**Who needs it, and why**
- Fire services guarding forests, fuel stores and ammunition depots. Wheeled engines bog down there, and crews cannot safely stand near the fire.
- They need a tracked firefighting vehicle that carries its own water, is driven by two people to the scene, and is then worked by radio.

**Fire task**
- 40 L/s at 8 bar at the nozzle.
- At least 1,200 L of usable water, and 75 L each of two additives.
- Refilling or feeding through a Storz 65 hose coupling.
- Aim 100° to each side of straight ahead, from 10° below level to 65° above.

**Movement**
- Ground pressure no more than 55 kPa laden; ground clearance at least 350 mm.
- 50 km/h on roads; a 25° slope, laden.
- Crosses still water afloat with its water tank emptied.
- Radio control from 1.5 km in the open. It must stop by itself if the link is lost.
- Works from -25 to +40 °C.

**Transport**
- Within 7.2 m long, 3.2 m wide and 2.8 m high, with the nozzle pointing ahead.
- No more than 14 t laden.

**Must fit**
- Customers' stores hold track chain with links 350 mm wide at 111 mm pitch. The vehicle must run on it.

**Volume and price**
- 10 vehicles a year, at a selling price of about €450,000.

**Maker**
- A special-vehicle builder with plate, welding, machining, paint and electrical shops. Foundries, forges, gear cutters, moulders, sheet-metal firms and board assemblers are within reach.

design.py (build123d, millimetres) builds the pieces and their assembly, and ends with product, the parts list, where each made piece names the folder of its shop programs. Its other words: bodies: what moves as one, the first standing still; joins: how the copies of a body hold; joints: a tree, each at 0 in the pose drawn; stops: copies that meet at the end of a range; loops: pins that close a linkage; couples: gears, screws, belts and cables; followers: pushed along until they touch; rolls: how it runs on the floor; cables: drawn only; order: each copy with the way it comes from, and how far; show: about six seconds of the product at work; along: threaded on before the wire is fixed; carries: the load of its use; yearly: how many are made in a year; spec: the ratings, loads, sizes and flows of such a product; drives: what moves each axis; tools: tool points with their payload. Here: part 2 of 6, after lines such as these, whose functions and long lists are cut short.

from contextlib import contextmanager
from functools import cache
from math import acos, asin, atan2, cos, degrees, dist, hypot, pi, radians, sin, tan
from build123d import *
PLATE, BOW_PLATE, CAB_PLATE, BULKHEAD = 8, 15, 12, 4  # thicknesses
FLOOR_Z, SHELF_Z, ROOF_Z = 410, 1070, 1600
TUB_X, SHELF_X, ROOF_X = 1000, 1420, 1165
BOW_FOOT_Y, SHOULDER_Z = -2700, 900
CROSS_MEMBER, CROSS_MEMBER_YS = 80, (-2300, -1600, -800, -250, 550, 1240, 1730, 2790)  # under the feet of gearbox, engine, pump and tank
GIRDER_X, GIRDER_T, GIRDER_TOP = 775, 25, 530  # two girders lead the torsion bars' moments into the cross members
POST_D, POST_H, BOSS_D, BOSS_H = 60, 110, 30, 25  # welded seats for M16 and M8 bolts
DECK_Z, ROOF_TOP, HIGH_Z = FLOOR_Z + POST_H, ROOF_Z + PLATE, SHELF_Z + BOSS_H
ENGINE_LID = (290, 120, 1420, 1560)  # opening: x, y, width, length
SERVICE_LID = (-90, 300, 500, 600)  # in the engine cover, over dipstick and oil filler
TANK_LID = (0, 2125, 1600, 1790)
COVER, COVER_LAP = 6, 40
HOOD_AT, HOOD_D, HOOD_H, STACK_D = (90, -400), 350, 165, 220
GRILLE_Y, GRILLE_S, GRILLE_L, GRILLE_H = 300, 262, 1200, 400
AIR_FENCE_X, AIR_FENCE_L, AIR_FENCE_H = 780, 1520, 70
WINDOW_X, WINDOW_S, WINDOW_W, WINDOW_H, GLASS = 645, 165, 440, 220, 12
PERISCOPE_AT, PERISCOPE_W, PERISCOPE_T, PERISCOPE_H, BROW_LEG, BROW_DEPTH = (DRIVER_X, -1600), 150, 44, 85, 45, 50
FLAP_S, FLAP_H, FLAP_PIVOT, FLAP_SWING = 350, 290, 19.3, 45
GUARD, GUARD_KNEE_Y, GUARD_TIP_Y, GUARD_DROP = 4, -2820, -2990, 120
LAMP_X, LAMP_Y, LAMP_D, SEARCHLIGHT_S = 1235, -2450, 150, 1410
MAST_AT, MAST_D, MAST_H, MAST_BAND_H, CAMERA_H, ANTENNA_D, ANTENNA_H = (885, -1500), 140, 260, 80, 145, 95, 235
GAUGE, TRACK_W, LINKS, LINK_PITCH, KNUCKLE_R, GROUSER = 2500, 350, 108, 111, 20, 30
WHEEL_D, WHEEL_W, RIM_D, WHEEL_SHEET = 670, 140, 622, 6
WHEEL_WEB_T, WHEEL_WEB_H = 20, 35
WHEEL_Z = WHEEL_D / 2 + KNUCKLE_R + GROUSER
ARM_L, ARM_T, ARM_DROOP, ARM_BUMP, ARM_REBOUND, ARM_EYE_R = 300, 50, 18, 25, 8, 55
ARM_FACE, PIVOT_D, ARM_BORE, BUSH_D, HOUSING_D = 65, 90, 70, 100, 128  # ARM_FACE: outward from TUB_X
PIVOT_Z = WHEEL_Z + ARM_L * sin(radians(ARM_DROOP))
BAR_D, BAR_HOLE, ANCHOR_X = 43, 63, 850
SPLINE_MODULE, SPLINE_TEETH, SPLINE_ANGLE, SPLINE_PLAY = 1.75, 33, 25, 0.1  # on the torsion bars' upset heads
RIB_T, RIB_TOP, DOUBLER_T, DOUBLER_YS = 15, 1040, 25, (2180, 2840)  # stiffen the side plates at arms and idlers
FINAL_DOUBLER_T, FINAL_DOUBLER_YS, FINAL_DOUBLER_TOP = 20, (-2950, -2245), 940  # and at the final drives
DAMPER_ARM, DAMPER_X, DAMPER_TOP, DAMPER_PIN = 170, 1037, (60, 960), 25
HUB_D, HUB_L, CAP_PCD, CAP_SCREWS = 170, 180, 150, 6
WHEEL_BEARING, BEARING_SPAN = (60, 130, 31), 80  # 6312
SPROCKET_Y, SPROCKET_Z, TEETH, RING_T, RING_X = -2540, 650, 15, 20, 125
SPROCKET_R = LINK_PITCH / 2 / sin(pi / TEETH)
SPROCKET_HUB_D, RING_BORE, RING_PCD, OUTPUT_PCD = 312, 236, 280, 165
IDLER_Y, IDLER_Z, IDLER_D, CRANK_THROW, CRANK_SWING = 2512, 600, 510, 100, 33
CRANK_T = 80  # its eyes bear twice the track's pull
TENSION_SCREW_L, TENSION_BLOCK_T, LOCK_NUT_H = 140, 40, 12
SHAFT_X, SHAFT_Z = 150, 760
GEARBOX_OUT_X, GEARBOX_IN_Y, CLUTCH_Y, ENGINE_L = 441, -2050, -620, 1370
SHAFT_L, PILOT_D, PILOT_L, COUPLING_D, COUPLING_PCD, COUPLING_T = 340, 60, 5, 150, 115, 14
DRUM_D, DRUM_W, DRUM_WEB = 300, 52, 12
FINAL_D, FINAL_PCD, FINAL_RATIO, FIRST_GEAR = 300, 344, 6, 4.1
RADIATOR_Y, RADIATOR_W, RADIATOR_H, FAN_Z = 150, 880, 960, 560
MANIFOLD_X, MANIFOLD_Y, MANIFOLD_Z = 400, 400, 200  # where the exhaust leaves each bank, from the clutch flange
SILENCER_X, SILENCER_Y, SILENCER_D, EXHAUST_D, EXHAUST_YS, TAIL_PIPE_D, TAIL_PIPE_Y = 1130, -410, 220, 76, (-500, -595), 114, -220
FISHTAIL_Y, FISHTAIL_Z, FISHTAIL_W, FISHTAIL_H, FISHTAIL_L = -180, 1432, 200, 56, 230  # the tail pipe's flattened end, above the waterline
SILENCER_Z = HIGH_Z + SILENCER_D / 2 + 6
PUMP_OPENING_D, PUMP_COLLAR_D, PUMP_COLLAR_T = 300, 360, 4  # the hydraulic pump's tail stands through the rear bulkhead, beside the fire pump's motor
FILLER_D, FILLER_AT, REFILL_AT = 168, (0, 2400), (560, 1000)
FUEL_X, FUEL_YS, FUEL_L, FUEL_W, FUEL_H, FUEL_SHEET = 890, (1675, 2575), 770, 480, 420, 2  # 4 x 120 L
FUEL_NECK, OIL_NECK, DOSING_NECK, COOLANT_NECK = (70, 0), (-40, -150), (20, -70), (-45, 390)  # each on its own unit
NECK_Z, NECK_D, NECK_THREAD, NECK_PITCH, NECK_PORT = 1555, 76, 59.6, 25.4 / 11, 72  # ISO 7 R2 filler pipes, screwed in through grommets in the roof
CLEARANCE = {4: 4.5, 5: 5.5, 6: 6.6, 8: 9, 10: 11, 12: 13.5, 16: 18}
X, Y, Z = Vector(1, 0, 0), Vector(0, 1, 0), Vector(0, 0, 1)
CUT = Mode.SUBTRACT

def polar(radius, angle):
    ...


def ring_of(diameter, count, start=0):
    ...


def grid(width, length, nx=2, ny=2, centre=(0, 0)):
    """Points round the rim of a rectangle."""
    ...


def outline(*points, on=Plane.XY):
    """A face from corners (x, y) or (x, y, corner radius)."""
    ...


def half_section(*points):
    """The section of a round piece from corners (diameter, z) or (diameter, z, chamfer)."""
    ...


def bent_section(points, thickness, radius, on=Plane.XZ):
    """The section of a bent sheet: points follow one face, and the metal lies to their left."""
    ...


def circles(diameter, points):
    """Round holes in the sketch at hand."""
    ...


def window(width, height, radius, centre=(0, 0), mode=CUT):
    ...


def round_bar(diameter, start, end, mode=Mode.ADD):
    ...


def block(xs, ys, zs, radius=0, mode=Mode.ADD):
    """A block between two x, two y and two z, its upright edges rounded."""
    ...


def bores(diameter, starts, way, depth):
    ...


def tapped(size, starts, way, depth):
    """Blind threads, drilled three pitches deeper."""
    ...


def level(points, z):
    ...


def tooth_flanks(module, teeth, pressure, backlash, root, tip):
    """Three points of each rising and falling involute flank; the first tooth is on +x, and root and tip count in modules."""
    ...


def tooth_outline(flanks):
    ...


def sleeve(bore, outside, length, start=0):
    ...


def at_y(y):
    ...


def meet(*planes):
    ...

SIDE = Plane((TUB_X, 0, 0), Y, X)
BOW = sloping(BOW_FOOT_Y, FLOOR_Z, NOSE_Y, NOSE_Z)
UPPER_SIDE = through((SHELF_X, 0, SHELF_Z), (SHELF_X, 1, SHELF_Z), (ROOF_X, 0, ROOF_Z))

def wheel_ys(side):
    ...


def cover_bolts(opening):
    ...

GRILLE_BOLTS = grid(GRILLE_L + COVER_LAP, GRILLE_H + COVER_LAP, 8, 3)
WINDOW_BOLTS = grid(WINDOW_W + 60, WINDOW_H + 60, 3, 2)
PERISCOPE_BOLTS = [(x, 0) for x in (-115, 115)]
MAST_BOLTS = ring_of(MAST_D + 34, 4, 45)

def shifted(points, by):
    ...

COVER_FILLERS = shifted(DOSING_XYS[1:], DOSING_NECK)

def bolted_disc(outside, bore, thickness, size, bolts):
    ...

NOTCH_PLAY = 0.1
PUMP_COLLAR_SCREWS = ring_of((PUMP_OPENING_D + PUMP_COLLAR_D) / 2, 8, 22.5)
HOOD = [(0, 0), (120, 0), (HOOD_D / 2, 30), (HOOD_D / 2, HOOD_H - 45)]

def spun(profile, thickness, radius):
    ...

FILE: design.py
def make_intake_hood():
    return spun(HOOD, 2, 30)


def make_intake_stack():
    """Carries the hood; the air enters by the ports under it"""
    with BuildPart() as part:
        add(sleeve(STACK_D - 8, STACK_D, HOOD_H - 2))
        for x, y in ring_of(200, 12):
            bores(24, [(x, y, 90), (x, y, 130)], (x, y, 0), 12)
    return part.part


def cover(opening):
    """About the vehicle's own origin."""
    window(opening[2] + 2 * COVER_LAP, opening[3] + 2 * COVER_LAP, 30, opening[:2], Mode.ADD)
    circles(CLEARANCE[8], cover_bolts(opening))


def make_engine_cover():
    with BuildPart() as part:
        with BuildSketch():
            cover(ENGINE_LID)
            circles(200, [HOOD_AT])
            window(*SERVICE_LID[2:], 60, SERVICE_LID[:2])
            circles(NECK_D + 8, shifted([COOLANT_NECK], (GIRDER_X, RADIATOR_Y)))
            with Locations((525, -30)), GridLocations(0, 50, 1, 20):  # cooling air inlet
                SlotOverall(490, 36, mode=CUT)
            with Locations((895, ENGINE_LID[1])), GridLocations(0, 50, 1, 30):  # and outlet
                SlotOverall(200, 36, mode=CUT)
        extrude(amount=PLATE)
    return part.part


def make_air_fence():
    """Stands on the engine cover, and keeps the hot air from the inlet."""
    half = AIR_FENCE_L / 2
    with BuildPart() as part:
        extrude(outline((-half, 0), (half, 0), (half - AIR_FENCE_H, AIR_FENCE_H, 30), (AIR_FENCE_H - half, AIR_FENCE_H, 30)), COVER)
    return part.part


def make_tank_cover():
    with BuildPart() as part:
        with BuildSketch():
            cover(TANK_LID)
            circles(FILLER_D + 8, [FILLER_AT])
            circles(NECK_PORT, COVER_FILLERS)
        extrude(amount=COVER)
    return part.part


def make_side_grille():
    """Shut and sealed below its top rows. The vehicle swims with its water tank emptied, and the slots then stand 160 over the water; with a full tank, 40."""
    tail = UPPER_SIDE.to_local_coords(meet(UPPER_SIDE.offset(PLATE), at_y(FISHTAIL_Y), Plane.XY.offset(FISHTAIL_Z)))
    with BuildPart() as part:
        with BuildSketch():
            RectangleRounded(GRILLE_L + 2 * COVER_LAP, GRILLE_H + 2 * COVER_LAP, 20)
            circles(CLEARANCE[8], GRILLE_BOLTS)
            with Locations((FISHTAIL_Y - GRILLE_Y, round(tail.Y) - GRILLE_S)):
                SlotOverall(FISHTAIL_W + 20, FISHTAIL_H + 28, mode=CUT)
            with Locations((120, 160)), GridLocations(310, 44, 3, 2):
                SlotOverall(290, 36, mode=CUT)
        extrude(amount=GUARD)
    return part.part


def window_frame(lip, thickness):
    with BuildPart() as part:
        with BuildSketch():
            RectangleRounded(WINDOW_W + 90, WINDOW_H + 90, 20)
            window(WINDOW_W + 2 * lip, WINDOW_H + 2 * lip, 50 + lip)
            circles(CLEARANCE[8], WINDOW_BOLTS)
        extrude(amount=thickness)
    return part.part


def make_window_gasket():
    """Self-adhesive on both faces; the frame presses it to 3 mm"""
    with BuildPart() as part:
        with BuildSketch():
            RectangleRounded(WINDOW_W + 22, WINDOW_H + 22, 61)
            window(WINDOW_W, WINDOW_H, 50)
        extrude(amount=5)
    return part.part


def make_window_spacer():
    return window_frame(14, GLASS + 3)


def make_window_frame():
    return window_frame(0, 4)


def make_windscreen():
    with BuildPart() as part:
        with BuildSketch():
            RectangleRounded(WINDOW_W + 24, WINDOW_H + 24, 62)
        extrude(amount=GLASS)
    return part.part


def make_window_flap():
    with BuildPart() as part:
        with BuildSketch():
            RectangleRounded(WINDOW_W + 100, FLAP_H, 25)
        extrude(amount=COVER)
    return part.part


def make_flap_hinge_foot():
    with BuildPart() as part:
        for x in (-30, 18):
            block((x, x + 12), (-12, 12), (-FLAP_PIVOT, 0))
            round_bar(24, (x, 0, 0), (x + 12, 0, 0))
        round_bar(12, (-30, 0, 0), (30, 0, 0))
    return part.part


def make_flap_hinge_leaf():
    """Its heel comes down on the cab front, and keeps the open flap under the nozzle's sweep."""
    heel = (FLAP_PIVOT + (5 + COVER) * cos(radians(FLAP_SWING))) / sin(radians(FLAP_SWING))
    with BuildPart() as part:
        round_bar(28, (-17.9, 0, 0), (17.9, 0, 0))
        block((-17.9, 17.9), (-70, heel), (5 + COVER, 13 + COVER))
        round_bar(12.1, (-20, 0, 0), (20, 0, 0), CUT)
    return part.part


def make_vision_block():
    with BuildPart() as part:
        block((-85, 85), (-40, 40), (0, 25), 20)
    return part.part


def make_vision_block_brow():
    with BuildPart() as part:
        extrude(bent_section([(-95, -BROW_LEG), (-95, 50), (95, 50), (95, -BROW_LEG)], GUARD, 6, Plane.XY), BROW_DEPTH)
    return part.part


def make_periscope():
    """Pushed up through the roof, from whose underside it is measured: with the flaps shut, the driver sees the ground from 4 m ahead of the bow."""
    half_w, half_t, top = PERISCOPE_W / 2, PERISCOPE_T / 2, PLATE + PERISCOPE_H
    with BuildPart() as part:
        block((-half_w, half_w), (-half_t, half_t), (-PERISCOPE_H, top), 6)
        block((-130, 130), (-35, 35), (-PLATE, 0), 15)
        bores(CLEARANCE[8], level(PERISCOPE_BOLTS, 0), -Z, PLATE)
        for y, z in ((-half_t, top - 50), (half_t - 2, 6 - PERISCOPE_H)):  # its two windows
            block((10 - half_w, half_w - 10), (y, y + 2), (z, z + 44), mode=CUT)
    return part.part


LAMP_RISE = LAMP_D / 2 + 8


def make_lamp():
    with BuildPart() as part:
        bowl = outline((0, 0), (LAMP_D / 2 - 8, 0), (LAMP_D / 2 - 8, -45), (LAMP_D / 2, -45), (LAMP_D / 2, 25, 35), (25, 65, 20), (0, 65), on=Plane.XY.offset(LAMP_RISE))
        revolve(bowl, Axis((0, 0, LAMP_RISE), Y))
        round_bar(36, (0, 0, 0), (0, 0, 13))
        round_bar(16, (0, 0, 0), (0, 0, -25))
    return part.part


def make_lamp_glass():
    with BuildPart() as part:
        lens = outline((0, -30), (LAMP_D / 2 - 8, -30), (LAMP_D / 2 - 8, -46), (30, -58, 80), (0, -58), on=Plane.XY.offset(LAMP_RISE))
        revolve(lens, Axis((0, 0, LAMP_RISE), Y))
    return part.part


def stud_fitting(*head):
    """A panel fitting with a hollow M16 x 1.5 stud."""
    with BuildPart() as part:
        revolve(half_section((9, 0), (9, -14), (16, -14), (16, 0), *head, (0, 0)), Axis.Z)
    return part.part


def make_tail_lamp():
    return stud_fitting((90, 0), (90, 45, 10), (0, 45))


def make_stop_button():
    return stud_fitting((56, 0), (56, 22), (24, 22), (24, 32), (44, 32), (44, 46, 5), (0, 46))


def make_bow_camera():
    """Square on the bow plate it looks 36 degrees down, and shows the ground from the bow to the horizon"""
    return stud_fitting((60, 0), (60, 28, 8), (0, 28))


def make_mast_foot():
    with BuildPart() as part:
        with BuildSketch():
            Circle(MAST_D / 2 + 34)
            circles(40, [(0, 0)])
            circles(CLEARANCE[8], MAST_BOLTS)
        extrude(amount=12)
    return part.part


def make_mast_tube():
    with BuildPart() as part:
        add(sleeve(MAST_D - 8, MAST_D, MAST_H + 30))
    return part.part


MAST_SET_SCREWS = ring_of(MAST_D + 24, 3, 90)
CAMERA_SCREWS = ring_of(90, 4, 45)


def make_mast_head():
    """A cup that three set screws clamp on the tube."""
    with BuildPart() as part:
        revolve(half_section((MAST_D + 0.5, 0, 1), (MAST_D + 24, 0, 1), (MAST_D + 24, MAST_BAND_H, 4), (40, MAST_BAND_H), (40, MAST_BAND_H - 12),
                             (MAST_D - 20, MAST_BAND_H - 12), (MAST_D - 20, 30), (MAST_D + 0.5, 30)), Axis.Z)
        bores(CLEARANCE[6], level(CAMERA_SCREWS, MAST_BAND_H), -Z, 12)
        for x, y in MAST_SET_SCREWS:
            bores(8, [(x, y, 15)], (-x, -y, 0), 14)
    return part.part


def make_camera():
    with BuildPart() as part:
        revolve(half_section((0, 0), (130, 0), (130, 20), (160, 35), (160, CAMERA_H, 25), (0, CAMERA_H)), Axis.Z)
        block((-58, 58), (-95, 0), (45, 115), 12)
        bores(44, [(x, -95, 80) for x in (-28, 28)], Y, 8)
        bores(6, level(CAMERA_SCREWS, 0), Z, 14)
        bores(16, [(0, 0, CAMERA_H)], -Z, 20)
    return part.part


def make_antenna():
    with BuildPart() as part:
        revolve(outline((0, -18), (8, -18), (8, 0), (ANTENNA_D / 2, 0), (ANTENNA_D / 2, ANTENNA_H, 25), (0, ANTENNA_H), on=Plane.XZ), Axis.Z)
    return part.part


# ---------------------------------------------------------------- suspension: z runs outward from the hull's inner face
HOUSING_IN, HOUSING_OUT, BUSH_FLANGE, CLIP_T = 100, 45, 5, 3
COLLAR_D, COLLAR_FILLET, SPIGOT_D, SPIGOT_L = 108, 3, 76, 6  # a 10 mm fillet weld round the collar joins pivot and arm
NIPPLE_Z = -45
PIVOT_SEAL_D, PIVOT_SEAL_Z, PIVOT_SEAL_W = 94.7, -8, 4  # the O-ring's groove in the bush
BAR_CAP_T, BAR_CAP_BOLTS = 8, ring_of(104, 3, 60)
CLIP_Z, CLIP_GROOVE_D, CLIP_GROOVE_W = -HOUSING_IN - BUSH_FLANGE - 0.3, 86.5, 3.15  # DIN 471
ARM_OUT = ARM_FACE + ARM_T
WHEEL_MID = GAUGE / 2 - TUB_X


def arm_housing(bore):
    with BuildPart() as part:
        lead = 1 + (BUSH_D - bore) / 2
        revolve(half_section((bore, -HOUSING_IN, lead), (HOUSING_D, -HOUSING_IN, 2), (HOUSING_D, HOUSING_OUT, 2), (bore, HOUSING_OUT, lead)), Axis.Z)
        bores(8, [(HOUSING_D / 2, 0, NIPPLE_Z)], -X, HOUSING_D / 2)
    return part.part


def make_arm_housing():
    """Both bushes sit in one bore, which is finished in the welded hull"""
    return arm_housing(BUSH_D)


def make_grease_nipple():
    with BuildPart() as part:
        revolve(half_section((0, -8), (8, -8), (8, 0), (4.8, 0), (4.8, 6), (6.5, 7), (6.5, 9.5, 1.5), (0, 9.5)), Axis.Z)
        with BuildSketch():
            RegularPolygon(4.5, 6, major_radius=False)
        extrude(amount=3)
    return part.part


def make_housing_rib():
    """Stands on an arm housing and leads its moment up the side plate"""
    height = RIB_TOP - PIVOT_Z - HOUSING_D / 2
    with BuildPart() as part:
        extrude(outline((0, 0), (HOUSING_IN - 2, 0), (HOUSING_IN - 2, 40), (20, height), (0, height)), RIB_T)
    return part.part


def make_idler_doubler():
    """Spreads the track's pull on the crank over the side plate"""
    (front, rear), notch, step = DOUBLER_YS, CROSS_MEMBER_YS[-1] - CROSS_MEMBER / 2 - NOTCH_PLAY, FLOOR_Z + CROSS_MEMBER
    with BuildPart() as part:
        with BuildSketch():
            add(outline((front, FLOOR_Z), (notch, FLOOR_Z), (notch, step, 10), (rear, step), (rear, RIB_TOP, 40), (front, RIB_TOP, 40)))
            circles(HOUSING_D + 0.2, [(IDLER_Y, IDLER_Z + CRANK_THROW)])
        extrude(amount=DOUBLER_T)
    return part.part


def make_arm_bush():
    """The groove holds the seal in the outer bush, and grease in the inner one."""
    near, far = PIVOT_SEAL_Z + PIVOT_SEAL_W / 2, PIVOT_SEAL_Z - PIVOT_SEAL_W / 2
    with BuildPart() as part:
        revolve(half_section((PIVOT_D, -40, 1), (BUSH_D + 0.08, -40, 1), (BUSH_D + 0.08, 0), (BUSH_D + 20, 0), (BUSH_D + 20, BUSH_FLANGE, 0.5), (PIVOT_D, BUSH_FLANGE, COLLAR_FILLET),
                             (PIVOT_D, near), (PIVOT_SEAL_D, near), (PIVOT_SEAL_D, far), (PIVOT_D, far)), Axis.Z)
    return part.part


def pivot(inner_end, *outer_end):
    """A journal that is plain where it is bent most, and runs into its collar by a fillet; the ends are corners of its section."""
    journal, thrust, groove = PIVOT_D - 0.2, HOUSING_OUT + BUSH_FLANGE, CLIP_Z - CLIP_GROOVE_W
    with BuildPart() as part:
        revolve(half_section(inner_end, (journal, inner_end[1], 2), (journal, groove), (CLIP_GROOVE_D, groove), (CLIP_GROOVE_D, CLIP_Z), (journal, CLIP_Z),
                             (journal, thrust), (COLLAR_D, thrust, 0.5), (COLLAR_D, ARM_FACE), *outer_end), Axis.Z)
        fillet(part.edges().filter_by(GeomType.CIRCLE).filter_by_position(Axis.Z, thrust - 0.1, thrust + 0.1).sort_by(SortBy.RADIUS)[0], COLLAR_FILLET)
    return part.part


def o_ring(bore, cord):
    with BuildPart() as part:
        Torus((bore + cord) / 2, cord / 2)
    return part.part


def make_pivot_seal():
    return o_ring(89, 3)


def make_pivot_tube():
    """The arm's journal, bent to 120 MPa at the bump stop; the bar passes through it, and its torque goes straight into the arm."""
    spigot, end = SPIGOT_D - 0.1, ARM_FACE + SPIGOT_L - 0.5
    return pivot((BAR_HOLE, CLIP_Z - 12, 1), (spigot, ARM_FACE), (spigot, end, 1), (BAR_HOLE, end, 1))


def make_crank_shaft():
    return pivot((0, CLIP_Z - 12), (ARM_BORE + 0.08, ARM_FACE), (ARM_BORE + 0.08, ARM_FACE + CRANK_T, 2), (0, ARM_FACE + CRANK_T))


def circlip(groove, outside, thickness):
    """At its mean width and without its lugs"""
    with BuildPart() as part:
        with BuildSketch():
            Circle(outside / 2)
            Circle(groove / 2, mode=CUT)
            Rectangle(outside, groove / 8, align=(Align.MIN, Align.CENTER), mode=CUT)
        extrude(amount=thickness)
    return part.part


def make_pivot_circlip():
    return circlip(CLIP_GROOVE_D, 99, CLIP_T)


ARM_HOLD_DOWNS = [(x, y) for x in (90, ARM_L - 80) for y in (-22, 22)]  # screws hold the arm through these while it is bored
SPLINE = tooth_flanks(SPLINE_MODULE, SPLINE_TEETH, SPLINE_ANGLE, 0, 1.25, 1)
SPLINE_SOCKET = tooth_flanks(SPLINE_MODULE, SPLINE_TEETH, SPLINE_ANGLE, -SPLINE_PLAY, 0.9, 1.2)


def make_swing_arm():
    with BuildPart() as part:
        with BuildSketch():
            add(outline((0, -50), (ARM_L, -36), (ARM_L, 36), (0, 50)))
            Circle(HOUSING_D / 2)
            with Locations((ARM_L, 0)):
                Circle(ARM_EYE_R)
            add(tooth_outline(SPLINE_SOCKET), mode=CUT)
            circles(ARM_BORE, [(ARM_L, 0)])
            circles(DAMPER_PIN, [(DAMPER_ARM, 0)])
            circles(CLEARANCE[6], ARM_HOLD_DOWNS)
        extrude(amount=ARM_T)
        bores(SPIGOT_D, [(0, 0, 0)], Z, SPIGOT_L)
        tapped(8, level(BAR_CAP_BOLTS, ARM_T), -Z, 16)
    return part.part


def make_bar_cap():
    """With this off, the torsion bar draws out through the arm"""
    with BuildPart() as part:
        with BuildSketch():
            Circle(HOUSING_D / 2 - 1)
            circles(CLEARANCE[8], BAR_CAP_BOLTS)
        extrude(amount=BAR_CAP_T)
    return part.part


def make_idler_crank():
    with BuildPart() as part:
        with BuildSketch():
            with Locations((CRANK_THROW / 2, 0)):
                SlotCenterToCenter(CRANK_THROW, 2 * ARM_EYE_R)
            circles(ARM_BORE, [(0, 0), (CRANK_THROW, 0)])
        extrude(amount=CRANK_T)
    return part.part


BEARING_END = BEARING_SPAN / 2 + WHEEL_BEARING[2]


def wheel_spindle(eye):
    """About the wheel's middle: pressed into an eye of that length and welded, with seal land, bearing seats and nut thread."""
    face, collar, seat = ARM_FACE + eye - WHEEL_MID, -HUB_L / 2 - 6, WHEEL_BEARING[0] - 0.02  # g6: the inner rings stand still, and the nut clamps them
    with BuildPart() as part:
        revolve(half_section((0, face - eye), (ARM_BORE + 0.08, face - eye, 2), (ARM_BORE + 0.08, face), (90, face), (90, collar, 2), (75, collar),
                             (75, -BEARING_END, 1), (seat, -BEARING_END), (seat, BEARING_END - 5, 1), (51.5, BEARING_END - 5), (51.5, BEARING_END - 1),
                             (55, BEARING_END - 1), (55, BEARING_END + 15, 1.5), (0, BEARING_END + 15)), Axis.Z)
    return part.part


def make_wheel_spindle():
    return wheel_spindle(ARM_T)


def make_idler_spindle():
    return wheel_spindle(CRANK_T)


BAR_PLAY = 0.6  # each bar is cut to suit its station
BAR_L = TUB_X + ARM_OUT + ANCHOR_X - BAR_PLAY
BAR_HEAD_D, BAR_DRAFT = SPLINE_MODULE * (SPLINE_TEETH + 2), 4
BAR_NECK_D, BAR_RUN_OUT, BAR_TAPER, BAR_BLEND = 52, 12, 30, 200  # the teeth run out above the neck, which tapers and blends into the shank


def torsion_bar_section(stock=0):
    neck = ARM_T + BAR_RUN_OUT
    end = [(0, 0), (BAR_HEAD_D / 2, 0), (BAR_HEAD_D / 2, ARM_T), (BAR_NECK_D / 2 + stock, neck, 10), (BAR_D / 2 + stock, neck + BAR_TAPER, BAR_BLEND)]
    return outline(*end, *[(p[0], BAR_L - p[1], *p[2:]) for p in end[::-1]], on=Plane.XZ)


def torsion_bar_blank(stock=0):
    """Its end faces keep the forging die's draft."""
    fall = BAR_HEAD_D * tan(radians(BAR_DRAFT))
    half = [(0, 0), (BAR_HEAD_D, fall), (BAR_HEAD_D, BAR_L - fall)]
    with BuildPart() as part:
        revolve(torsion_bar_section(stock), Axis.Z)
        extrude(outline(*half, *[(-x, BAR_L - z) for x, z in half], on=Plane.XZ), BAR_HEAD_D, both=True, mode=Mode.INTERSECT)
    return part.part


def make_torsion_bar():
    """256 Nm a degree; shot-peened and preset. It is pushed home with its arm hanging one tooth, 10.9 degrees, below ride height, so that as drawn it is
    wound up to 2.8 kNm and carries the laden wheel load of 9.8 kN. At the bump stop the shank bears 590 MPa and the teeth's roots 310"""
    with BuildSketch() as gaps:
        Circle(BAR_HEAD_D)
        add(tooth_outline(SPLINE), mode=CUT)
    with BuildPart() as part:
        add(torsion_bar_blank())
        extrude(gaps.sketch, BAR_L, mode=CUT)
    return part.part


def make_bar_anchor():
    """Welded to girder and floor, it holds a bar's inner head"""
    with BuildPart() as part:
        with BuildSketch():
            add(outline((-48, FLOOR_Z - PIVOT_Z), (48, FLOOR_Z - PIVOT_Z), (48, 42, 15), (-48, 42, 15)))
            add(tooth_outline(SPLINE_SOCKET).rotate(Axis.Z, -ARM_DROOP), mode=CUT)
        extrude(amount=ARM_T)
    return part.part


def make_bar_stop():
    with BuildPart() as part:
        block((-15, 15), (-41, 41), (0, PLATE), 4)
    return part.part


def make_bump_stop():
    with BuildPart() as part:
        extrude(outline((0, 0), (ARM_OUT - PLATE - 5, 0), (ARM_OUT - PLATE - 5, 30), (0, 220)), ARM_T)
    return part.part


DAMPER_EYE, DAMPER_BODY = 30, 300
DAMPER_EYE_Z = DAMPER_X - TUB_X - DAMPER_EYE / 2
DAMPER_CLIP = (23.9, 31, 1.2)  # DIN 471: groove, outside, thickness


def make_damper_stud():
    groove, pin, root = DAMPER_EYE_Z + DAMPER_EYE + 0.3, DAMPER_PIN - 0.1, DAMPER_CLIP[0]
    with BuildPart() as part:
        revolve(half_section((0, -6), (DAMPER_PIN, -6, 1), (DAMPER_PIN, PLATE), (40, PLATE), (40, DAMPER_EYE_Z, 1), (pin, DAMPER_EYE_Z), (pin, groove), (root, groove),
                             (root, groove + 1.3), (pin, groove + 1.3), (pin, groove + 6, 1), (0, groove + 6)), Axis.Z)
    return part.part


def make_damper_pin():
    """Arm, spacer and the damper's eye lie between its head and its clip"""
    (root, _, thickness), pin, near = DAMPER_CLIP, DAMPER_PIN - 0.1, DAMPER_EYE_Z - 0.3
    far = near - thickness - 0.1
    with BuildPart() as part:
        revolve(half_section((0, far - 4), (pin, far - 4, 1), (pin, far), (root, far), (root, near), (pin, near), (pin, ARM_OUT),
                             (34, ARM_OUT), (34, ARM_OUT + 6, 1), (0, ARM_OUT + 6)), Axis.Z)
    return part.part


def make_damper_spacer():
    length = ARM_FACE - DAMPER_EYE_Z - DAMPER_EYE - 0.3
    with BuildPart() as part:
        revolve(half_section((DAMPER_PIN + 0.3, -length, 1), (40, -length, 0.5), (40, 0, 0.5), (DAMPER_PIN + 0.3, 0, 1)), Axis.Z)
    return part.part


def make_damper_circlip():
    return circlip(*DAMPER_CLIP)


def make_damper_tube():
    with BuildPart() as part:
        round_bar(50, (0, 0, -DAMPER_EYE / 2), (0, 0, DAMPER_EYE / 2))
        round_bar(26, (0, 0, 0), (45, 0, 0))
        round_bar(50, (40, 0, 0), (DAMPER_BODY + 60, 0, 0))
        round_bar(28.2, (60, 0, 0), (DAMPER_BODY + 60, 0, 0), CUT)
        bores(DAMPER_PIN, [(0, 0, -DAMPER_EYE)], Z, 2 * DAMPER_EYE)
    return part.part


def make_damper_rod():
    with BuildPart() as part:
        round_bar(50, (0, 0, -DAMPER_EYE / 2), (0, 0, DAMPER_EYE / 2))
        round_bar(28, (0, 0, 0), (-DAMPER_BODY - 80, 0, 0))
        bores(DAMPER_PIN, [(0, 0, -DAMPER_EYE)], Z, 2 * DAMPER_EYE)
    return part.part


TENSION_SCREW_X = ARM_FACE + ARM_T / 2 - PLATE


def make_tension_block():
    with BuildPart() as part:
        with BuildSketch():
            add(outline((0, -70), (TENSION_SCREW_X + 32, -32, 20), (TENSION_SCREW_X + 32, 32, 20), (0, 70)))
            circles(24, [(TENSION_SCREW_X, 0)])
        extrude(amount=TENSION_BLOCK_T)
    return part.part


def make_lock_nut():
    return make_nut(24, LOCK_NUT_H)


# ---------------------------------------------------------------- wheels: z runs outward from the track's middle
STEEL_SEAT, LIGHT_SEAT = WHEEL_BEARING[1] - 0.04, WHEEL_BEARING[1] - 0.08  # the outer rings turn under load; the aluminium hub grips them up to 70 C


def hub(seat, stock=0):
    """The seats are finished in the welded wheel; until then they have stock."""
    end, shoulder, bore = HUB_L / 2, BEARING_SPAN / 2, seat - 2 * stock
    with BuildPart() as part:
        revolve(half_section((bore, -end, 1 + stock), (HUB_D, -end, 1), (HUB_D, end, 1), (bore, end, 1 + stock), (bore, shoulder), (118, shoulder), (118, -shoulder), (bore, -shoulder)), Axis.Z)
        tapped(8, level(ring_of(CAP_PCD, CAP_SCREWS, 30), end), -Z, 18)
    return part.part


def make_road_wheel_hub():
    return hub(LIGHT_SEAT)


def make_idler_hub():
    return hub(STEEL_SEAT)


WHEEL_CROWN = 82
WHEEL_HALF = [(HUB_D / 2 + 0.2, 0), (125, 0), (150, 8), (235, 9), (255, 14), (RIM_D / 2, 15), (RIM_D / 2, WHEEL_CROWN)]  # outer face: radius, depth


def make_road_wheel_half():
    """Two of these, welded rim to rim, make a hollow wheel that floats."""
    return spun(WHEEL_HALF, WHEEL_SHEET, 10)


WHEEL_HALVES = Pos(0, 0, -WHEEL_CROWN), Pos(0, 0, WHEEL_CROWN) * Rot(180, 0, 0)


def make_road_wheel_web():
    """Backs the seam between the halves and carries the middle of the rim, so that the seam is bent by less than 10 MPa"""
    outside = RIM_D - 2 * WHEEL_SHEET - 0.2
    return sleeve(outside - 2 * WHEEL_WEB_H, outside, WHEEL_WEB_T)


def make_road_wheel_tyre():
    """Vulcanised onto the welded wheel, over both corners of its rim."""
    lip, tread, half = RIM_D / 2 - 4, WHEEL_D / 2, WHEEL_W / 2
    with BuildPart() as part:
        revolve(outline((lip - 1.5, 10 - half), (lip, -half), (tread, 6 - half, 6), (tread, half - 6, 6), (lip, half), (lip - 1.5, half - 10), on=Plane.XZ), Axis.Z)
        add([make_road_wheel_half().moved(place) for place in WHEEL_HALVES], mode=CUT)
    return part.part


def bearing_ring(size, outer):
    bore, outside, width = size
    race, edge = bore + 0.32 * (outside - bore), 0.6
    fit_d, race_d = (outside, race + 0.2) if outer else (bore, race)
    with BuildPart() as part:
        revolve(half_section((fit_d, 0, edge), (race_d, 0), (race_d, width), (fit_d, width, edge)), Axis.Z)
    return part.part


def make_wheel_bearing_inner():
    return bearing_ring(WHEEL_BEARING, False)


def make_wheel_bearing_outer():
    return bearing_ring(WHEEL_BEARING, True)


def make_bearing_spacer():
    with BuildPart() as part:
        revolve(half_section((60.5, 0, 0.5), (72, 0, 0.5), (72, BEARING_SPAN, 0.5), (60.5, BEARING_SPAN, 0.5)), Axis.Z)
    return part.part


def make_hub_seal():
    return sleeve(75, WHEEL_BEARING[1], 12)


def make_hub_nut():
    with BuildPart() as part:
        with BuildSketch():
            Circle(37.5)
            circles(55, [(0, 0)])
            with PolarLocations(37.5, 4):
                Rectangle(6, 7, mode=CUT)
        extrude(amount=11)
    return part.part


def make_hub_cap():
    with BuildPart() as part:
        revolve(half_section((0, 22), (80, 22), (112, 6), (118, -5), (WHEEL_BEARING[1] - 0.2, -5, 0.5), (WHEEL_BEARING[1] - 0.2, 0), (HUB_D, 0), (HUB_D, 7, 1),
                             (126, 7), (90, 28), (0, 28)), Axis.Z)
        bores(CLEARANCE[8], level(ring_of(CAP_PCD, CAP_SCREWS, 30), 0), Z, 7)
    return part.part


IDLER_RIM, IDLER_WEB = 10, 8
RING_BOLTS, OUTPUT_BOLTS = ring_of(RING_PCD, 10, 18), ring_of(OUTPUT_PCD, 16, 11.25)  # the sixteen pass 23 kNm by friction


def make_idler_disc():
    with BuildPart() as part:
        with BuildSketch():
            Circle(IDLER_D / 2 - IDLER_RIM - 0.1)
            circles(HUB_D + 0.2, [(0, 0)])
            circles(100, ring_of(330, 7))
        extrude(amount=IDLER_WEB)
    return part.part


def make_idler_rim():
    return sleeve(IDLER_D - 2 * IDLER_RIM, IDLER_D, WHEEL_W - 10, 5 - WHEEL_W / 2)


def make_sprocket_hub():
    face, pilot, end = RING_X - RING_T / 2, RING_BORE - 0.4, RING_X + 1
    with BuildPart() as part:
        revolve(half_section((224, -end, 1), (pilot, -end, 1), (pilot, -face), (SPROCKET_HUB_D, -face, 2), (SPROCKET_HUB_D, face, 2), (pilot, face), (pilot, end, 1),
                             (224, end, 1), (224, 10), (100.1, 10, 1), (100.1, -10, 1), (224, -10)), Axis.Z)
        bores(CLEARANCE[16], level(OUTPUT_BOLTS, 10), -Z, 20)
        for way in (1, -1):
            tapped(16, level(RING_BOLTS, way * face), Z * -way, 30)
    return part.part


def make_sprocket_ring():
    gap, flank, corners = KNUCKLE_R - 0.3, 32, []
    root, tip = SPROCKET_R - gap / sin(radians(flank)), SPROCKET_R + 22
    for k in range(TEETH):
        for x, y, radius in ((tip, (root - tip) * tan(radians(flank)), 6), (root, 0, gap), (tip, (tip - root) * tan(radians(flank)), 6)):
            corners.append((*polar(hypot(x, y), 180 + 360 * k / TEETH + degrees(atan2(y, x))), radius))
    with BuildPart() as part:
        with BuildSketch():
            add(outline(*corners))
            circles(RING_BORE, [(0, 0)])
            circles(CLEARANCE[16], RING_BOLTS)
        extrude(amount=RING_T)
    return part.part


@cache
def track_link():
    """Along y from pin to pin, its grouser down: seven knuckles, two windows for the teeth, two guide horns."""
    r, half, pitch = KNUCKLE_R, TRACK_W / 2, LINK_PITCH
    eyes = [(0, -145, -105), (0, -35, 35), (0, 105, 145), (pitch, -half, -147), (pitch, -103, -37), (pitch, 37, 103), (pitch, 147, half)]
    with BuildPart() as part:
        web = outline((r + 1, r), (pitch - r - 1, r), (pitch - r - 1, 10), (64, 8), (60, -GROUSER), (51, -GROUSER), (47, 8), (r + 1, 10), on=Plane.YZ)
        extrude(web, half, both=True)
        for y, x0, x1 in eyes:
            block((x0, x1), sorted((y, y + (30 if y == 0 else -30))), (4, 15))
        for side in (1, -1):
            block(sorted((side * (RING_X - 13), side * (RING_X + 13))), (0, pitch), (-GROUSER, r), mode=CUT)
            extrude(outline((28, r), (83, r), (64, r + 75), (47, r + 75), on=Plane.YZ.offset(side * 86)), 7, both=True)
        for y, x0, x1 in eyes:
            round_bar(2 * r - (1 if x0 + x1 in (2 * RING_X, -2 * RING_X) else 6), (x0, y, 0), (x1, y, 0))
        round_bar(r, (-150, 0, 0), (150, 0, 0))
    return part.part


def track_pins(side):
    """The pins round the wheels, the upper run sagging onto the four middle wheels."""
    ys, run, sag = wheel_ys(side), WHEEL_D / 2 + KNUCKLE_R, 4000
    wheels = [(SPROCKET_Y, SPROCKET_Z, SPROCKET_R), (ys[0] - 14, WHEEL_Z, run), (ys[-1] + 14, WHEEL_Z, run),
              (IDLER_Y, IDLER_Z, hypot(IDLER_D / 2 + KNUCKLE_R + 0.2, LINK_PITCH / 2)), (ys[-2], WHEEL_Z + run + sag, -sag), (ys[1], WHEEL_Z + run + sag, -sag)]
    leaving = [atan2(b[1] - a[1], b[0] - a[0]) + asin((a[2] - b[2]) / dist(a[:2], b[:2])) for a, b in zip(wheels, wheels[1:] + wheels[:1])]
    path = []
    for (y, z, r), start, end in zip(wheels + wheels[:1], [-pi / 2] + leaving, leaving + [0]):
        turn = (end - start) % (2 * pi) - 2 * pi * (r < 0)
        path += [Vector(y + r * sin(a), z - r * cos(a)) for a in (start + turn * k / 150 for k in range(151))]

    def march(pitch):
        pins, k = [path[0]], 0
        for _ in range(LINKS):
            while (path[k + 1] - pins[-1]).length < pitch:
                k += 1
            way, off = (path[k + 1] - path[k]).normalized(), path[k] - pins[-1]
            pins.append(path[k] + way * ((off.dot(way) ** 2 - off.length ** 2 + pitch ** 2) ** 0.5 - off.dot(way)))
        return pins

    pitch = LINK_PITCH
    for _ in range(3):  # the slack is shared among the pins
        pitch += (march(pitch)[-1].Y - SPROCKET_Z) / LINKS
    return march(pitch)


def track(side):
    pins = track_pins(side)
    links = [track_link().solid().moved(Location((0, a.X, a.Y), (degrees(atan2(b.Y - a.Y, b.X - a.X)), 0, 0))) for a, b in zip(pins, pins[1:])]
    with BuildPart() as part:
        add(links, clean=False)
    return part.part


def make_left_track():
    return track(1)


def make_right_track():
    return track(-1)


# ---------------------------------------------------------------- drive train
COUPLING_BOLTS = ring_of(COUPLING_PCD, 8, 22.5)  # they pass 4.2 kNm by friction
FINAL_IN = GEARBOX_OUT_X + SHAFT_L + DRUM_WEB - TUB_X - PLATE  # from the side plate's outer face
FINAL_OUT = GAUGE / 2 - 10 - TUB_X - PLATE
FINAL_BOLTS = ring_of(FINAL_PCD, 8, 22.5)

def make_final_drive_ring():
    """A doubler that leads the final drive's moment into bow plate, floor and first cross member."""
    (front, rear), notch, step = FINAL_DOUBLER_YS, CROSS_MEMBER_YS[0] - CROSS_MEMBER / 2 - NOTCH_PLAY, FLOOR_Z + CROSS_MEMBER
    with BuildPart() as part:
        with BuildSketch():
            add(outline((BOW_FOOT_Y, FLOOR_Z), (notch, FLOOR_Z), (notch, step, 10), (rear, step), (rear, FINAL_DOUBLER_TOP, 40), (front + 70, FINAL_DOUBLER_TOP, 40),
                        (front, meet(BOW, SIDE, at_y(front)).Z)))
            circles(FINAL_D + 2, [(SPROCKET_Y, SPROCKET_Z)])
            circles(16, shifted(FINAL_BOLTS, (SPROCKET_Y, SPROCKET_Z)))
        extrude(amount=FINAL_DOUBLER_T)
    return part.part


def make_final_drive():
    with BuildPart() as part:
        revolve(half_section((50.2, -165), (200, -165), (FINAL_D, -120), (FINAL_D, 0), (384, 0), (384, 22, 2), (290, 22), (270, 70), (200, 98), (180, FINAL_OUT - 34),
                             (110.2, FINAL_OUT - 34), (110.2, 0.2), (240.2, 0.2), (240.2, -60.2), (90.2, -60.2), (90.2, -100.2), (50.2, -100.2)), Axis.Z)
        bores(CLEARANCE[16], level(FINAL_BOLTS, 0), Z, 22)
    return part.part


def make_final_drive_output():
    with BuildPart() as part:
        revolve(half_section((0, -60), (240, -60), (240, 0), (110, 0), (110, FINAL_OUT - 30), (200, FINAL_OUT - 30), (200, FINAL_OUT), (100, FINAL_OUT),
                             (100, FINAL_OUT + 16, 1), (0, FINAL_OUT + 16)), Axis.Z)
        bores(16, level(OUTPUT_BOLTS, FINAL_OUT), -Z, 30)
    return part.part


def flanged_stub(*shaft, pilot=PILOT_L):
    """A shaft end with its tapped coupling flange and a pilot of that length; the face is at z = 0 and the shaft runs to -z."""
    with BuildPart() as part:
        revolve(half_section((0, pilot), (PILOT_D - 0.05, pilot, 1), (PILOT_D - 0.05, 0), (COUPLING_D, 0), (COUPLING_D, -20), *shaft), Axis.Z)
        bores(12, level(COUPLING_BOLTS, 0), -Z, 20)
    return part.part


def make_final_drive_input():
    return flanged_stub((50, -20), (50, FINAL_IN + 100), (90, FINAL_IN + 100), (90, FINAL_IN + 60.5), (0, FINAL_IN + 60.5), pilot=DRUM_WEB + PILOT_L)


def make_brake_drum():
    with BuildPart() as part:
        revolve(half_section((PILOT_D, 0, 1), (DRUM_D, 0, 1), (DRUM_D, DRUM_W, 1), (DRUM_D - 24, DRUM_W, 1), (DRUM_D - 24, DRUM_WEB), (PILOT_D, DRUM_WEB, 1)), Axis.Z)
        bores(CLEARANCE[12], level(COUPLING_BOLTS, 0), Z, DRUM_WEB)
    return part.part


BRAKE_FEET = [(x, 240) for x in (-35, 35)]
BRAKE_VALVE_Z = 250


def make_band_brake():
    """About the drum's middle, the axis along x; its own valve stands on the spring chamber."""
    with BuildPart() as part:
        round_bar(DRUM_D + 18, (-23, 0, 0), (23, 0, 0))
        block((-23, 23), (140, 225), (-40, 40))
        round_bar(DRUM_D + 2, (-23, 0, 0), (23, 0, 0), CUT)
        block((-23, 23), (140, 225), (-18, 18), mode=CUT)
        round_bar(16, (0, 205, -40), (0, 205, 70))
        round_bar(130, (0, 225, 60), (0, 225, 220))
        block((-30, 30), (185, 265), (220, BRAKE_VALVE_Z + 25), 8)
        block((-10, 10), (190, 225), (DECK_Z - SPROCKET_Z, -30))
        block((-60, 60), (190, 280), (DECK_Z - SPROCKET_Z, DECK_Z - SPROCKET_Z + 15), 10)
        bores(CLEARANCE[16], level(BRAKE_FEET, DECK_Z - SPROCKET_Z), Z, 15)
    return part.part


def make_half_shaft():
    """A crowned gear coupling at each end takes up the hull's flexing and what its welding leaves out of line."""
    end = [(0, PILOT_L + 1), (PILOT_D, PILOT_L + 1), (PILOT_D, 0, 1), (COUPLING_D, 0, 1), (COUPLING_D, COUPLING_T, 1), (88, COUPLING_T), (88, 90, 4), (50, 90)]
    with BuildPart() as part:
        revolve(half_section(*end, *[(p[0], SHAFT_L - p[1], *p[2:]) for p in end[::-1]]), Axis.Z)
        bores(CLEARANCE[12], level(COUPLING_BOLTS, 0) + level(COUPLING_BOLTS, SHAFT_L - COUPLING_T), Z, COUPLING_T)
    return part.part


GEARBOX_FEET = [(-330, 240), (330, 240), (-120, -125), (120, -125)]
GEARBOX_SERVOS = [(-190, 110), (-80, 110)]
GEARBOX_TOP, SELECTOR_Y, SELECTOR_D, SELECTOR_SOCKET = 250, -40, 34, (20, 40)


def make_main_gearbox():
    """About the middle of the sprocket axis."""
    foot, rise, nose = DECK_Z - SPROCKET_Z, SHAFT_Z - SPROCKET_Z, GEARBOX_IN_Y - SPROCKET_Y
    with BuildPart() as part:
        extrude(outline((-85, foot, 10), (290, foot, 40), (290, GEARBOX_TOP, 40), (-110, GEARBOX_TOP, 80), (-110, 0, 60), on=Plane.YZ), 250, both=True)
        for side in (1, -1):
            round_bar(330, (side * 230, 0, 40), (side * 380, 0, 40))
            round_bar(130, (side * 380, 0, 0), (side * (GEARBOX_OUT_X - 35), 0, 0))
            block(sorted((side * 240, side * 365)), (205, 275), (foot, foot + 15), 10)
        block((-155, 155), (-155, -70), (foot, foot + 15), 10)
        round_bar(220, (SHAFT_X - 20, 280, rise), (SHAFT_X - 20, 380, rise))
        round_bar(130, (SHAFT_X, 380, rise), (SHAFT_X, nose - 35, rise))
        bores(60.2, [(-GEARBOX_OUT_X, 0, 0)], X, 2 * GEARBOX_OUT_X)
        bores(160.2, [(SHAFT_X - 40.6, 0, 0)], X, 81.2)
        bores(58.2, [(SHAFT_X, nose, rise)], -Y, nose + 40.2)
        bores(CLEARANCE[16], level(GEARBOX_FEET, foot), Z, 15)
        bores(8, [(x, y + dy, GEARBOX_TOP) for x, y in GEARBOX_SERVOS for dy in (-100, 100)], -Z, 20)
        bores(SELECTOR_D + 0.1, [(x, y + SELECTOR_Y, GEARBOX_TOP) for x, y in GEARBOX_SERVOS], -Z, 70.1)
    return part.part


def gearbox_output(side):
    """It ends in its gear, beside the input."""
    end = side * SHAFT_X - GEARBOX_OUT_X + 0.5
    return flanged_stub((60, -20), (60, end + 40), (160, end + 40), (160, end), (0, end))


def make_left_gearbox_output():
    return gearbox_output(1)


def make_right_gearbox_output():
    return gearbox_output(-1)


def make_gearbox_input():
    end = SPROCKET_Y - GEARBOX_IN_Y - 40
    return flanged_stub((58, -20), (58, end), (0, end))


def make_selector_shaft():
    """Its keyed socket takes a servo in place of the gear lever's rod."""
    d, depth = SELECTOR_SOCKET
    with BuildPart() as part:
        revolve(half_section((d, -0.5, 1), (SELECTOR_D, -0.5), (SELECTOR_D, -70), (0, -70), (0, -depth - 2), (d, -depth - 2)), Axis.Z)
        block((0, d / 2 + 2.8), (-3, 3), (-depth - 2, 0), mode=CUT)
    return part.part


def make_gearbox_servo():
    with BuildPart() as part:
        block((-30, 30), (-115, 115), (0, 10), 8)
        block((-45, 45), (-75, 75), (10, 90), 15)
        round_bar(70, (0, 25, 90), (0, 25, 190))
        bores(CLEARANCE[8], [(0, y, 0) for y in (-100, 100)], Z, 10)
        bores(SELECTOR_SOCKET[0] + 0.1, [(0, SELECTOR_Y, 0)], Z, 40)
        bores(40.2, [(0, SELECTOR_Y, 39.9)], Z, 20.2)
    return part.part


def make_gearbox_servo_shaft():
    d, depth = SELECTOR_SOCKET
    with BuildPart() as part:
        revolve(half_section((0, -depth), (d, -depth, 1), (d, 40), (40, 40), (40, 60), (0, 60)), Axis.Z)
        block((0, d / 2 + 2.5), (-3, 3), (2 - depth, -3))
    return part.part


def make_cardan_shaft():
    """Its flanges are centred by the pilots of clutch and gearbox."""
    length = CLUTCH_Y - GEARBOX_IN_Y
    end = [(0, PILOT_L + 1), (PILOT_D, PILOT_L + 1), (PILOT_D, 0, 1), (COUPLING_D, 0), (COUPLING_D, COUPLING_T), (70, COUPLING_T), (70, 70), (125, 85), (125, 165), (76, 190)]
    with BuildPart() as part:
        revolve(half_section(*end, *[(p[0], length - p[1], *p[2:]) for p in end[::-1]]), Axis.Z)
        bores(CLEARANCE[12], level(COUPLING_BOLTS, 0) + level(COUPLING_BOLTS, length - COUPLING_T), Z, COUPLING_T)
    return part.part


MOUNT_D, MOUNT_T, MOUNT_SET, MOUNT_WASHER, MOUNT_SLEEVE, MOUNT_BUSH = 110, 20, 18, 8, 30, 44  # the bolt draws the rings from T down to SET, against the sleeve
MOUNT_GRIP = 1  # the rubber's bore is so much under the sleeve
FOOT_Z = DECK_Z + MOUNT_WASHER + MOUNT_SET
SAE_PILOT, SAE_BOLTS = 127, grid(114.5, 114.5)  # SAE J744 size C four-bolt flange
FAN_PUMP_Z, FAN_PUMP_PILOT, FAN_PUMP_BOLTS = 190, 101.6, [(-73, 0), (73, 0)]  # SAE J744 size B two-bolt flange
TAKE_OFF_HOLES = [(x, ENGINE_L, z) for x, z in SAE_BOLTS + shifted(FAN_PUMP_BOLTS, (0, FAN_PUMP_Z))]
ENGINE_FEET = grid(660, 800, centre=(0, 770))


def make_engine():
    """From the clutch flange, along y: bell housing, block, two banks, sump, manifolds, air cleaner, starter and generator."""
    foot = FOOT_Z - SHAFT_Z
    with BuildPart() as part:
        revolve(outline((0, 35), (70, 35), (90, 110), (225, 190), (235, 330), (0, 330)), Axis.Y)
        vee = [(130, -235), (200, -90), (200, 30), (450, 280), (410, 320), (460, 370, 25), (330, 500, 25), (280, 450), (240, 490), (60, 310)]
        extrude(outline(*vee, *[(-p[0], *p[1:]) for p in vee[::-1]], on=Plane.XZ.offset(-330)), 930, dir=Y)
        block((-150, 150), (1260, ENGINE_L), (-170, 330), 40)
        block((-70, 70), (520, 1100), (300, 470), 20)
        round_bar(130, (-60, 420, 300), (-60, 420, 540))
        round_bar(380, (-60, 270, 540), (-60, 270, 780))
        round_bar(150, (270, 330, 10), (270, 720, 10))
        round_bar(170, (0, 1130, 400), (0, ENGINE_L, 400))
        for side in (1, -1):
            round_bar(80, (side * MANIFOLD_X, MANIFOLD_Y, MANIFOLD_Z), (side * MANIFOLD_X, 1260, MANIFOLD_Z))
        for x, y in ENGINE_FEET:
            block(sorted((x / 3, x * 1.18)), (y - 60, y + 60), (foot, foot + MOUNT_T), 10)
        bores(MOUNT_BUSH, level(ENGINE_FEET, foot), Z, MOUNT_T)
        bores(60.2, [(0, 0, 0)], Y, 200.2)
        bores(120.2, [(0, 159.9, 0)], Y, 40.2)
        bores(SAE_PILOT, [(0, ENGINE_L, 0)], -Y, 14)
        bores(FAN_PUMP_PILOT, [(0, ENGINE_L, FAN_PUMP_Z)], -Y, 14)
        bores(12, TAKE_OFF_HOLES, -Y, 24)
    return part.part


def make_engine_shaft():
    return flanged_stub((60, -20), (60, -160), (120, -160), (120, -200), (0, -200))


def hydraulic_case(length):
    """From its flange along z."""
    block((-73, 73), (-73, 73), (0, 16), 14)
    revolve(half_section((0, -12), (SAE_PILOT - 0.05, -12, 1), (SAE_PILOT - 0.05, 16), (124, 16), (124, length, 8), (0, length)), Axis.Z)
    bores(CLEARANCE[12], level(SAE_BOLTS, 0), Z, 16)


HYDRAULIC_PUMP_L, HYDRAULIC_MOTOR_L, PUMP_PORT, MOTOR_PORT, FAN_PUMP_L = 295, 190, 225, 100, 110
PUMP_CASE_W, PUMP_CASE_H, PUMP_CASE_R, PUMP_CASE_ZS = 180, 190, 25, (66, 255)


def make_hydraulic_pump():
    """Neck, swash plate case with the main ports toward +y and the control toward +x, and charge pump."""
    half_w, half_h = PUMP_CASE_W / 2, PUMP_CASE_H / 2
    with BuildPart() as part:
        hydraulic_case(HYDRAULIC_PUMP_L)
        block((-half_w, half_w), (-half_h, half_h), PUMP_CASE_ZS, PUMP_CASE_R)
        block((half_w - 10, half_w + 48), (-45, 45), (80, 160), 8)
    return part.part


def make_pump_collar():
    """Closes the engine bay round the pump's case, and lets it move with the engine."""
    with BuildPart() as part:
        add(bolted_disc(PUMP_COLLAR_D, 0, PUMP_COLLAR_T + 1, 5, PUMP_COLLAR_SCREWS))
        with BuildSketch():
            RectangleRounded(PUMP_CASE_W - 2, PUMP_CASE_H - 2, PUMP_CASE_R - 1)
        extrude(amount=PUMP_COLLAR_T + 1, mode=CUT)
    return part.part


def make_pump_collar_ring():
    return bolted_disc(PUMP_COLLAR_D, PUMP_OPENING_D, BULKHEAD, 5, PUMP_COLLAR_SCREWS)


def make_fan_pump():
    with BuildPart() as part:
        block((-88, 88), (-55, 55), (0, 16), 30)
        block((-45, 45), (-55, 55), (16, FAN_PUMP_L), 20)
        revolve(half_section((0, -10), (FAN_PUMP_PILOT - 0.05, -10, 1), (FAN_PUMP_PILOT - 0.05, 0), (0, 0)), Axis.Z)
        bores(CLEARANCE[12], level(FAN_PUMP_BOLTS, 0), Z, 16)
    return part.part


def make_hydraulic_motor():
    """Its two main ports are toward +y."""
    with BuildPart() as part:
        hydraulic_case(HYDRAULIC_MOTOR_L)
        block((-42, 42), (0, 80), (MOTOR_PORT - 24, MOTOR_PORT + 24), 6)
        bores(32.1, [(0, 0, -12)], Z, 52.1)
        bores(90.1, [(0, 0, 39.9)], Z, 70.2)
    return part.part


def make_hydraulic_motor_shaft():
    with BuildPart() as part:
        revolve(half_section((0, -60), (32, -60, 1), (32, 40), (90, 40), (90, 110), (0, 110)), Axis.Z)
        block((0, 19), (-4, 4), (-58, -20))
    return part.part


def make_engine_mount():
    """One lies under each foot of the engine, and one on it."""
    return sleeve(MOUNT_SLEEVE - MOUNT_GRIP, MOUNT_D, MOUNT_T)


def make_mount_bush():
    return sleeve(MOUNT_SLEEVE - MOUNT_GRIP, MOUNT_BUSH, MOUNT_T - 2)


def make_mount_sleeve():
    return sleeve(CLEARANCE[16], MOUNT_SLEEVE, 2 * MOUNT_SET + MOUNT_T)


def make_mount_washer():
    return sleeve(CLEARANCE[16], MOUNT_D, MOUNT_WASHER)


def on_feet(points, size, thickness, width):
    """Foot plates with bolt holes under a bought unit, reaching in to its middle."""
    for x, y in points:
        with BuildSketch() as foot:
            SlotCenterPoint((x / 2, y / 2), (x, y), width)
        extrude(foot.sketch, thickness)
    bores(CLEARANCE[size], level(points, 0), Z, thickness)


RADIATOR_FEET, FAN_MOTOR_X = [(-60, -400), (-60, 400)], -150


def make_radiator():
    """Core, header with its pressure cap, and the shroud with the fan's motor on three struts."""
    x, y = COOLANT_NECK
    with BuildPart() as part:
        for foot_x, foot_y in RADIATOR_FEET:
            block((foot_x - 35, -5), (foot_y - 35, foot_y + 35), (0, 15), 10)
            block((-35, -5), (foot_y - 20, foot_y + 20), (15, 60))
        bores(CLEARANCE[16], level(RADIATOR_FEET, 0), Z, 15)
        block((-20, 110), (-RADIATOR_W / 2, RADIATOR_W / 2), (GIRDER_TOP - DECK_Z + 2, RADIATOR_H), 20)
        block((-90, 0), (y - 45, y + 45), (RADIATOR_H - 80, RADIATOR_H), 10)
        round_bar(NECK_D, (x, y, RADIATOR_H), (x, y, ROOF_TOP + 50 - DECK_Z))
        round_bar(700, (-100, 0, FAN_Z), (-20, 0, FAN_Z))
        round_bar(660, (-100, 0, FAN_Z), (-20, 0, FAN_Z), CUT)
        round_bar(100, (FAN_MOTOR_X, 0, FAN_Z), (-85, 0, FAN_Z))
        for y, z in ring_of(680, 3, 90):
            round_bar(12, (-92, 0, FAN_Z), (-92, y, FAN_Z + z))
        bores(25.1, [(-85, 0, FAN_Z)], -X, 20)
        bores(50.1, [(-104.9, 0, FAN_Z)], -X, 30.2)
    return part.part


def make_radiator_fan():
    """Along z from the motor's face."""
    with BuildPart() as part:
        revolve(half_section((0, -50), (50, -50), (50, -20), (25, -20), (25, 10), (160, 10), (160, 55, 5), (0, 55)), Axis.Z)
        with PolarLocations(195, 7), Locations((0, 0, 32)):
            Box(250, 90, 3, rotation=(25, 0, 0))
    return part.part


TWO_FEET = [(0, -290), (0, 290)]


def vessel(diameter):
    with BuildPart() as part:
        on_feet(TWO_FEET, 8, 10, 50)
        r, lift = diameter / 2, diameter / 2 + 6
        revolve(outline((0, -250), (r, -250, 50), (r, 250, 50), (0, 250), on=Plane.XY.offset(lift)), Axis((0, 0, lift), Y))
    return part.part


def make_silencer():
    """Its tail pipe rises, and reaches out through the top of the side grille."""
    axis, y, rise = SILENCER_Z - HIGH_Z, TAIL_PIPE_Y - SILENCER_Y, FISHTAIL_Z - HIGH_Z
    with BuildPart() as part:
        add(vessel(SILENCER_D))
        for wall, mode in ((0, Mode.ADD), (2, CUT)):
            round_bar(TAIL_PIPE_D - 2 * wall, (0, y, axis), (0, y, rise), mode)
            with BuildSketch(Plane.YZ.offset(wall - TAIL_PIPE_D / 2 - 3)):
                with Locations((FISHTAIL_Y - SILENCER_Y, rise)):
                    SlotOverall(FISHTAIL_W - 2 * wall, FISHTAIL_H - 2 * wall)
            extrude(amount=FISHTAIL_L, mode=mode)
    return part.part


def make_air_reservoir():
    return vessel(230)


NECK_GRIP = 20


def filler_socket(x, y, foot, top, wall=0):
    """A tank's neck, tapped for a filler pipe."""
    round_bar(NECK_D, (x, y, foot), (x, y, top))
    bores(NECK_THREAD, [(x, y, top)], -Z, NECK_GRIP + 6)
    bores(52, [(x, y, top)], -Z, top - foot + wall)


def filler_pipe():
    """From the socket's mouth up through the roof, with its cap."""
    top = ROOF_TOP + 25 - NECK_Z
    with BuildPart() as part:
        revolve(half_section((52, -NECK_GRIP), (NECK_THREAD, -NECK_GRIP, 1.5), (NECK_THREAD, 4), (60, 5), (60, top), (NECK_D, top), (NECK_D, top + 25, 3), (0, top + 25),
                             (0, top + 15), (52, top + 15)), Axis.Z)
    return part.part


def make_breather_cap():
    return filler_pipe()


def make_oil_tank():
    with BuildPart() as part:
        on_feet(TWO_FEET, 8, 10, 50)
        block((-105, 105), (-250, 250), (10, 310), 20)
        block((-101, 101), (-246, 246), (14, 306), 16, CUT)
        filler_socket(*OIL_NECK, 310, NECK_Z - HIGH_Z, 4)
    return part.part


FUEL_TOP_W = FUEL_W - FUEL_H * (SHELF_X - ROOF_X) / (ROOF_Z - SHELF_Z)  # the outer wall follows the hull's side
FUEL_BOLTS = [(x, y) for x in (160, 280) for y in (-FUEL_L / 2 - 28, FUEL_L / 2 + 28)]


def make_fuel_tank_tray():
    with BuildPart() as part:
        extrude(bent_section([(0, FUEL_H - FUEL_SHEET), (0, 0), (FUEL_W, 0)], FUEL_SHEET, 3), FUEL_L / 2 + 50, both=True)
        for end in (1, -1):
            block((0, 20), sorted((end * FUEL_L / 2, end * FUEL_L)), (0, FUEL_H), mode=CUT)
        bores(CLEARANCE[8], level(FUEL_BOLTS, 0), Z, FUEL_SHEET)
    return part.part


FUEL_ROOF = [(0, FUEL_H - FUEL_SHEET), (FUEL_TOP_W - 6, FUEL_H - FUEL_SHEET), (FUEL_W - 6, FUEL_SHEET)]


def make_fuel_tank_top():
    with BuildPart() as part:
        extrude(bent_section(FUEL_ROOF, FUEL_SHEET, 3), FUEL_L / 2, both=True)
        bores(52, [(*FUEL_NECK, FUEL_H)], -Z, FUEL_SHEET)
    return part.part


def make_fuel_tank_end():
    with BuildPart() as part:
        extrude(outline((FUEL_SHEET, FUEL_SHEET, 3), FUEL_ROOF[2], (*FUEL_ROOF[1], 3), (FUEL_SHEET, FUEL_H - FUEL_SHEET)), FUEL_SHEET)
    return part.part


def make_fuel_tank_pad():
    """Under each end wall: it carries the fuel, and the tray's tabs only hold the tank down."""
    with BuildPart() as part:
        block((125, FUEL_W - 15), (-25, 25), (0, BOSS_H), 8)
    return part.part


def make_fuel_socket():
    with BuildPart() as part:
        filler_socket(*FUEL_NECK, FUEL_H, NECK_Z - HIGH_Z)
    return part.part


def make_fuel_cap():
    return filler_pipe()


def make_seat_base():
    """Bridges the torsion bars."""
    with BuildPart() as part:
        extrude(bent_section([(-250, 0), (-250, SEAT_H - PLATE), (250, SEAT_H - PLATE), (250, 0)], PLATE, 1.5 * PLATE, Plane.YZ), 150, both=True)
        bores(8, level(SEAT_BOLTS, SEAT_H), -Z, PLATE)
    return part.part


# The cushion is 185 over the heel plate. The seat brings the driver's eye to a height of 1495, with his head under the hatch's dome;
# he sees the ground from 11 m ahead of the bow
SEAT_H, SEAT_BOLTS = 125, grid(240, 320)
SEAT_SLIDE, SEAT_RISE, SEAT_RAIL_L, SEAT_RAILS = 80, 40, 320, [(x, 19) for x in (-60, 60)]  # slide and rise go both ways


def make_seat_rails():
    half = SEAT_RAIL_L / 2
    with BuildPart() as part:
        block((-140, 140), (-178, 178), (0, 8), 10)
        for end in (1, -1):
            block((-80, 80), sorted((end * half, end * 178)), (8, 28))
        for x, z in SEAT_RAILS:
            round_bar(14, (x, -half, z), (x, half, z))
        bores(CLEARANCE[8], level(SEAT_BOLTS, 0), Z, 8)
    return part.part


def make_seat_column():
    half = SEAT_RAIL_L / 2 - SEAT_SLIDE
    with BuildPart() as part:
        block((-90, 90), (-half, half), (9, 29))
        block((-40, 40), (-40, 40), (29, 116), 8)
        block((-45, 45), (-45, 45), (116, 124), 8)
        bores(14.2, [(x, -half, z) for x, z in SEAT_RAILS], Y, 2 * half)
    return part.part
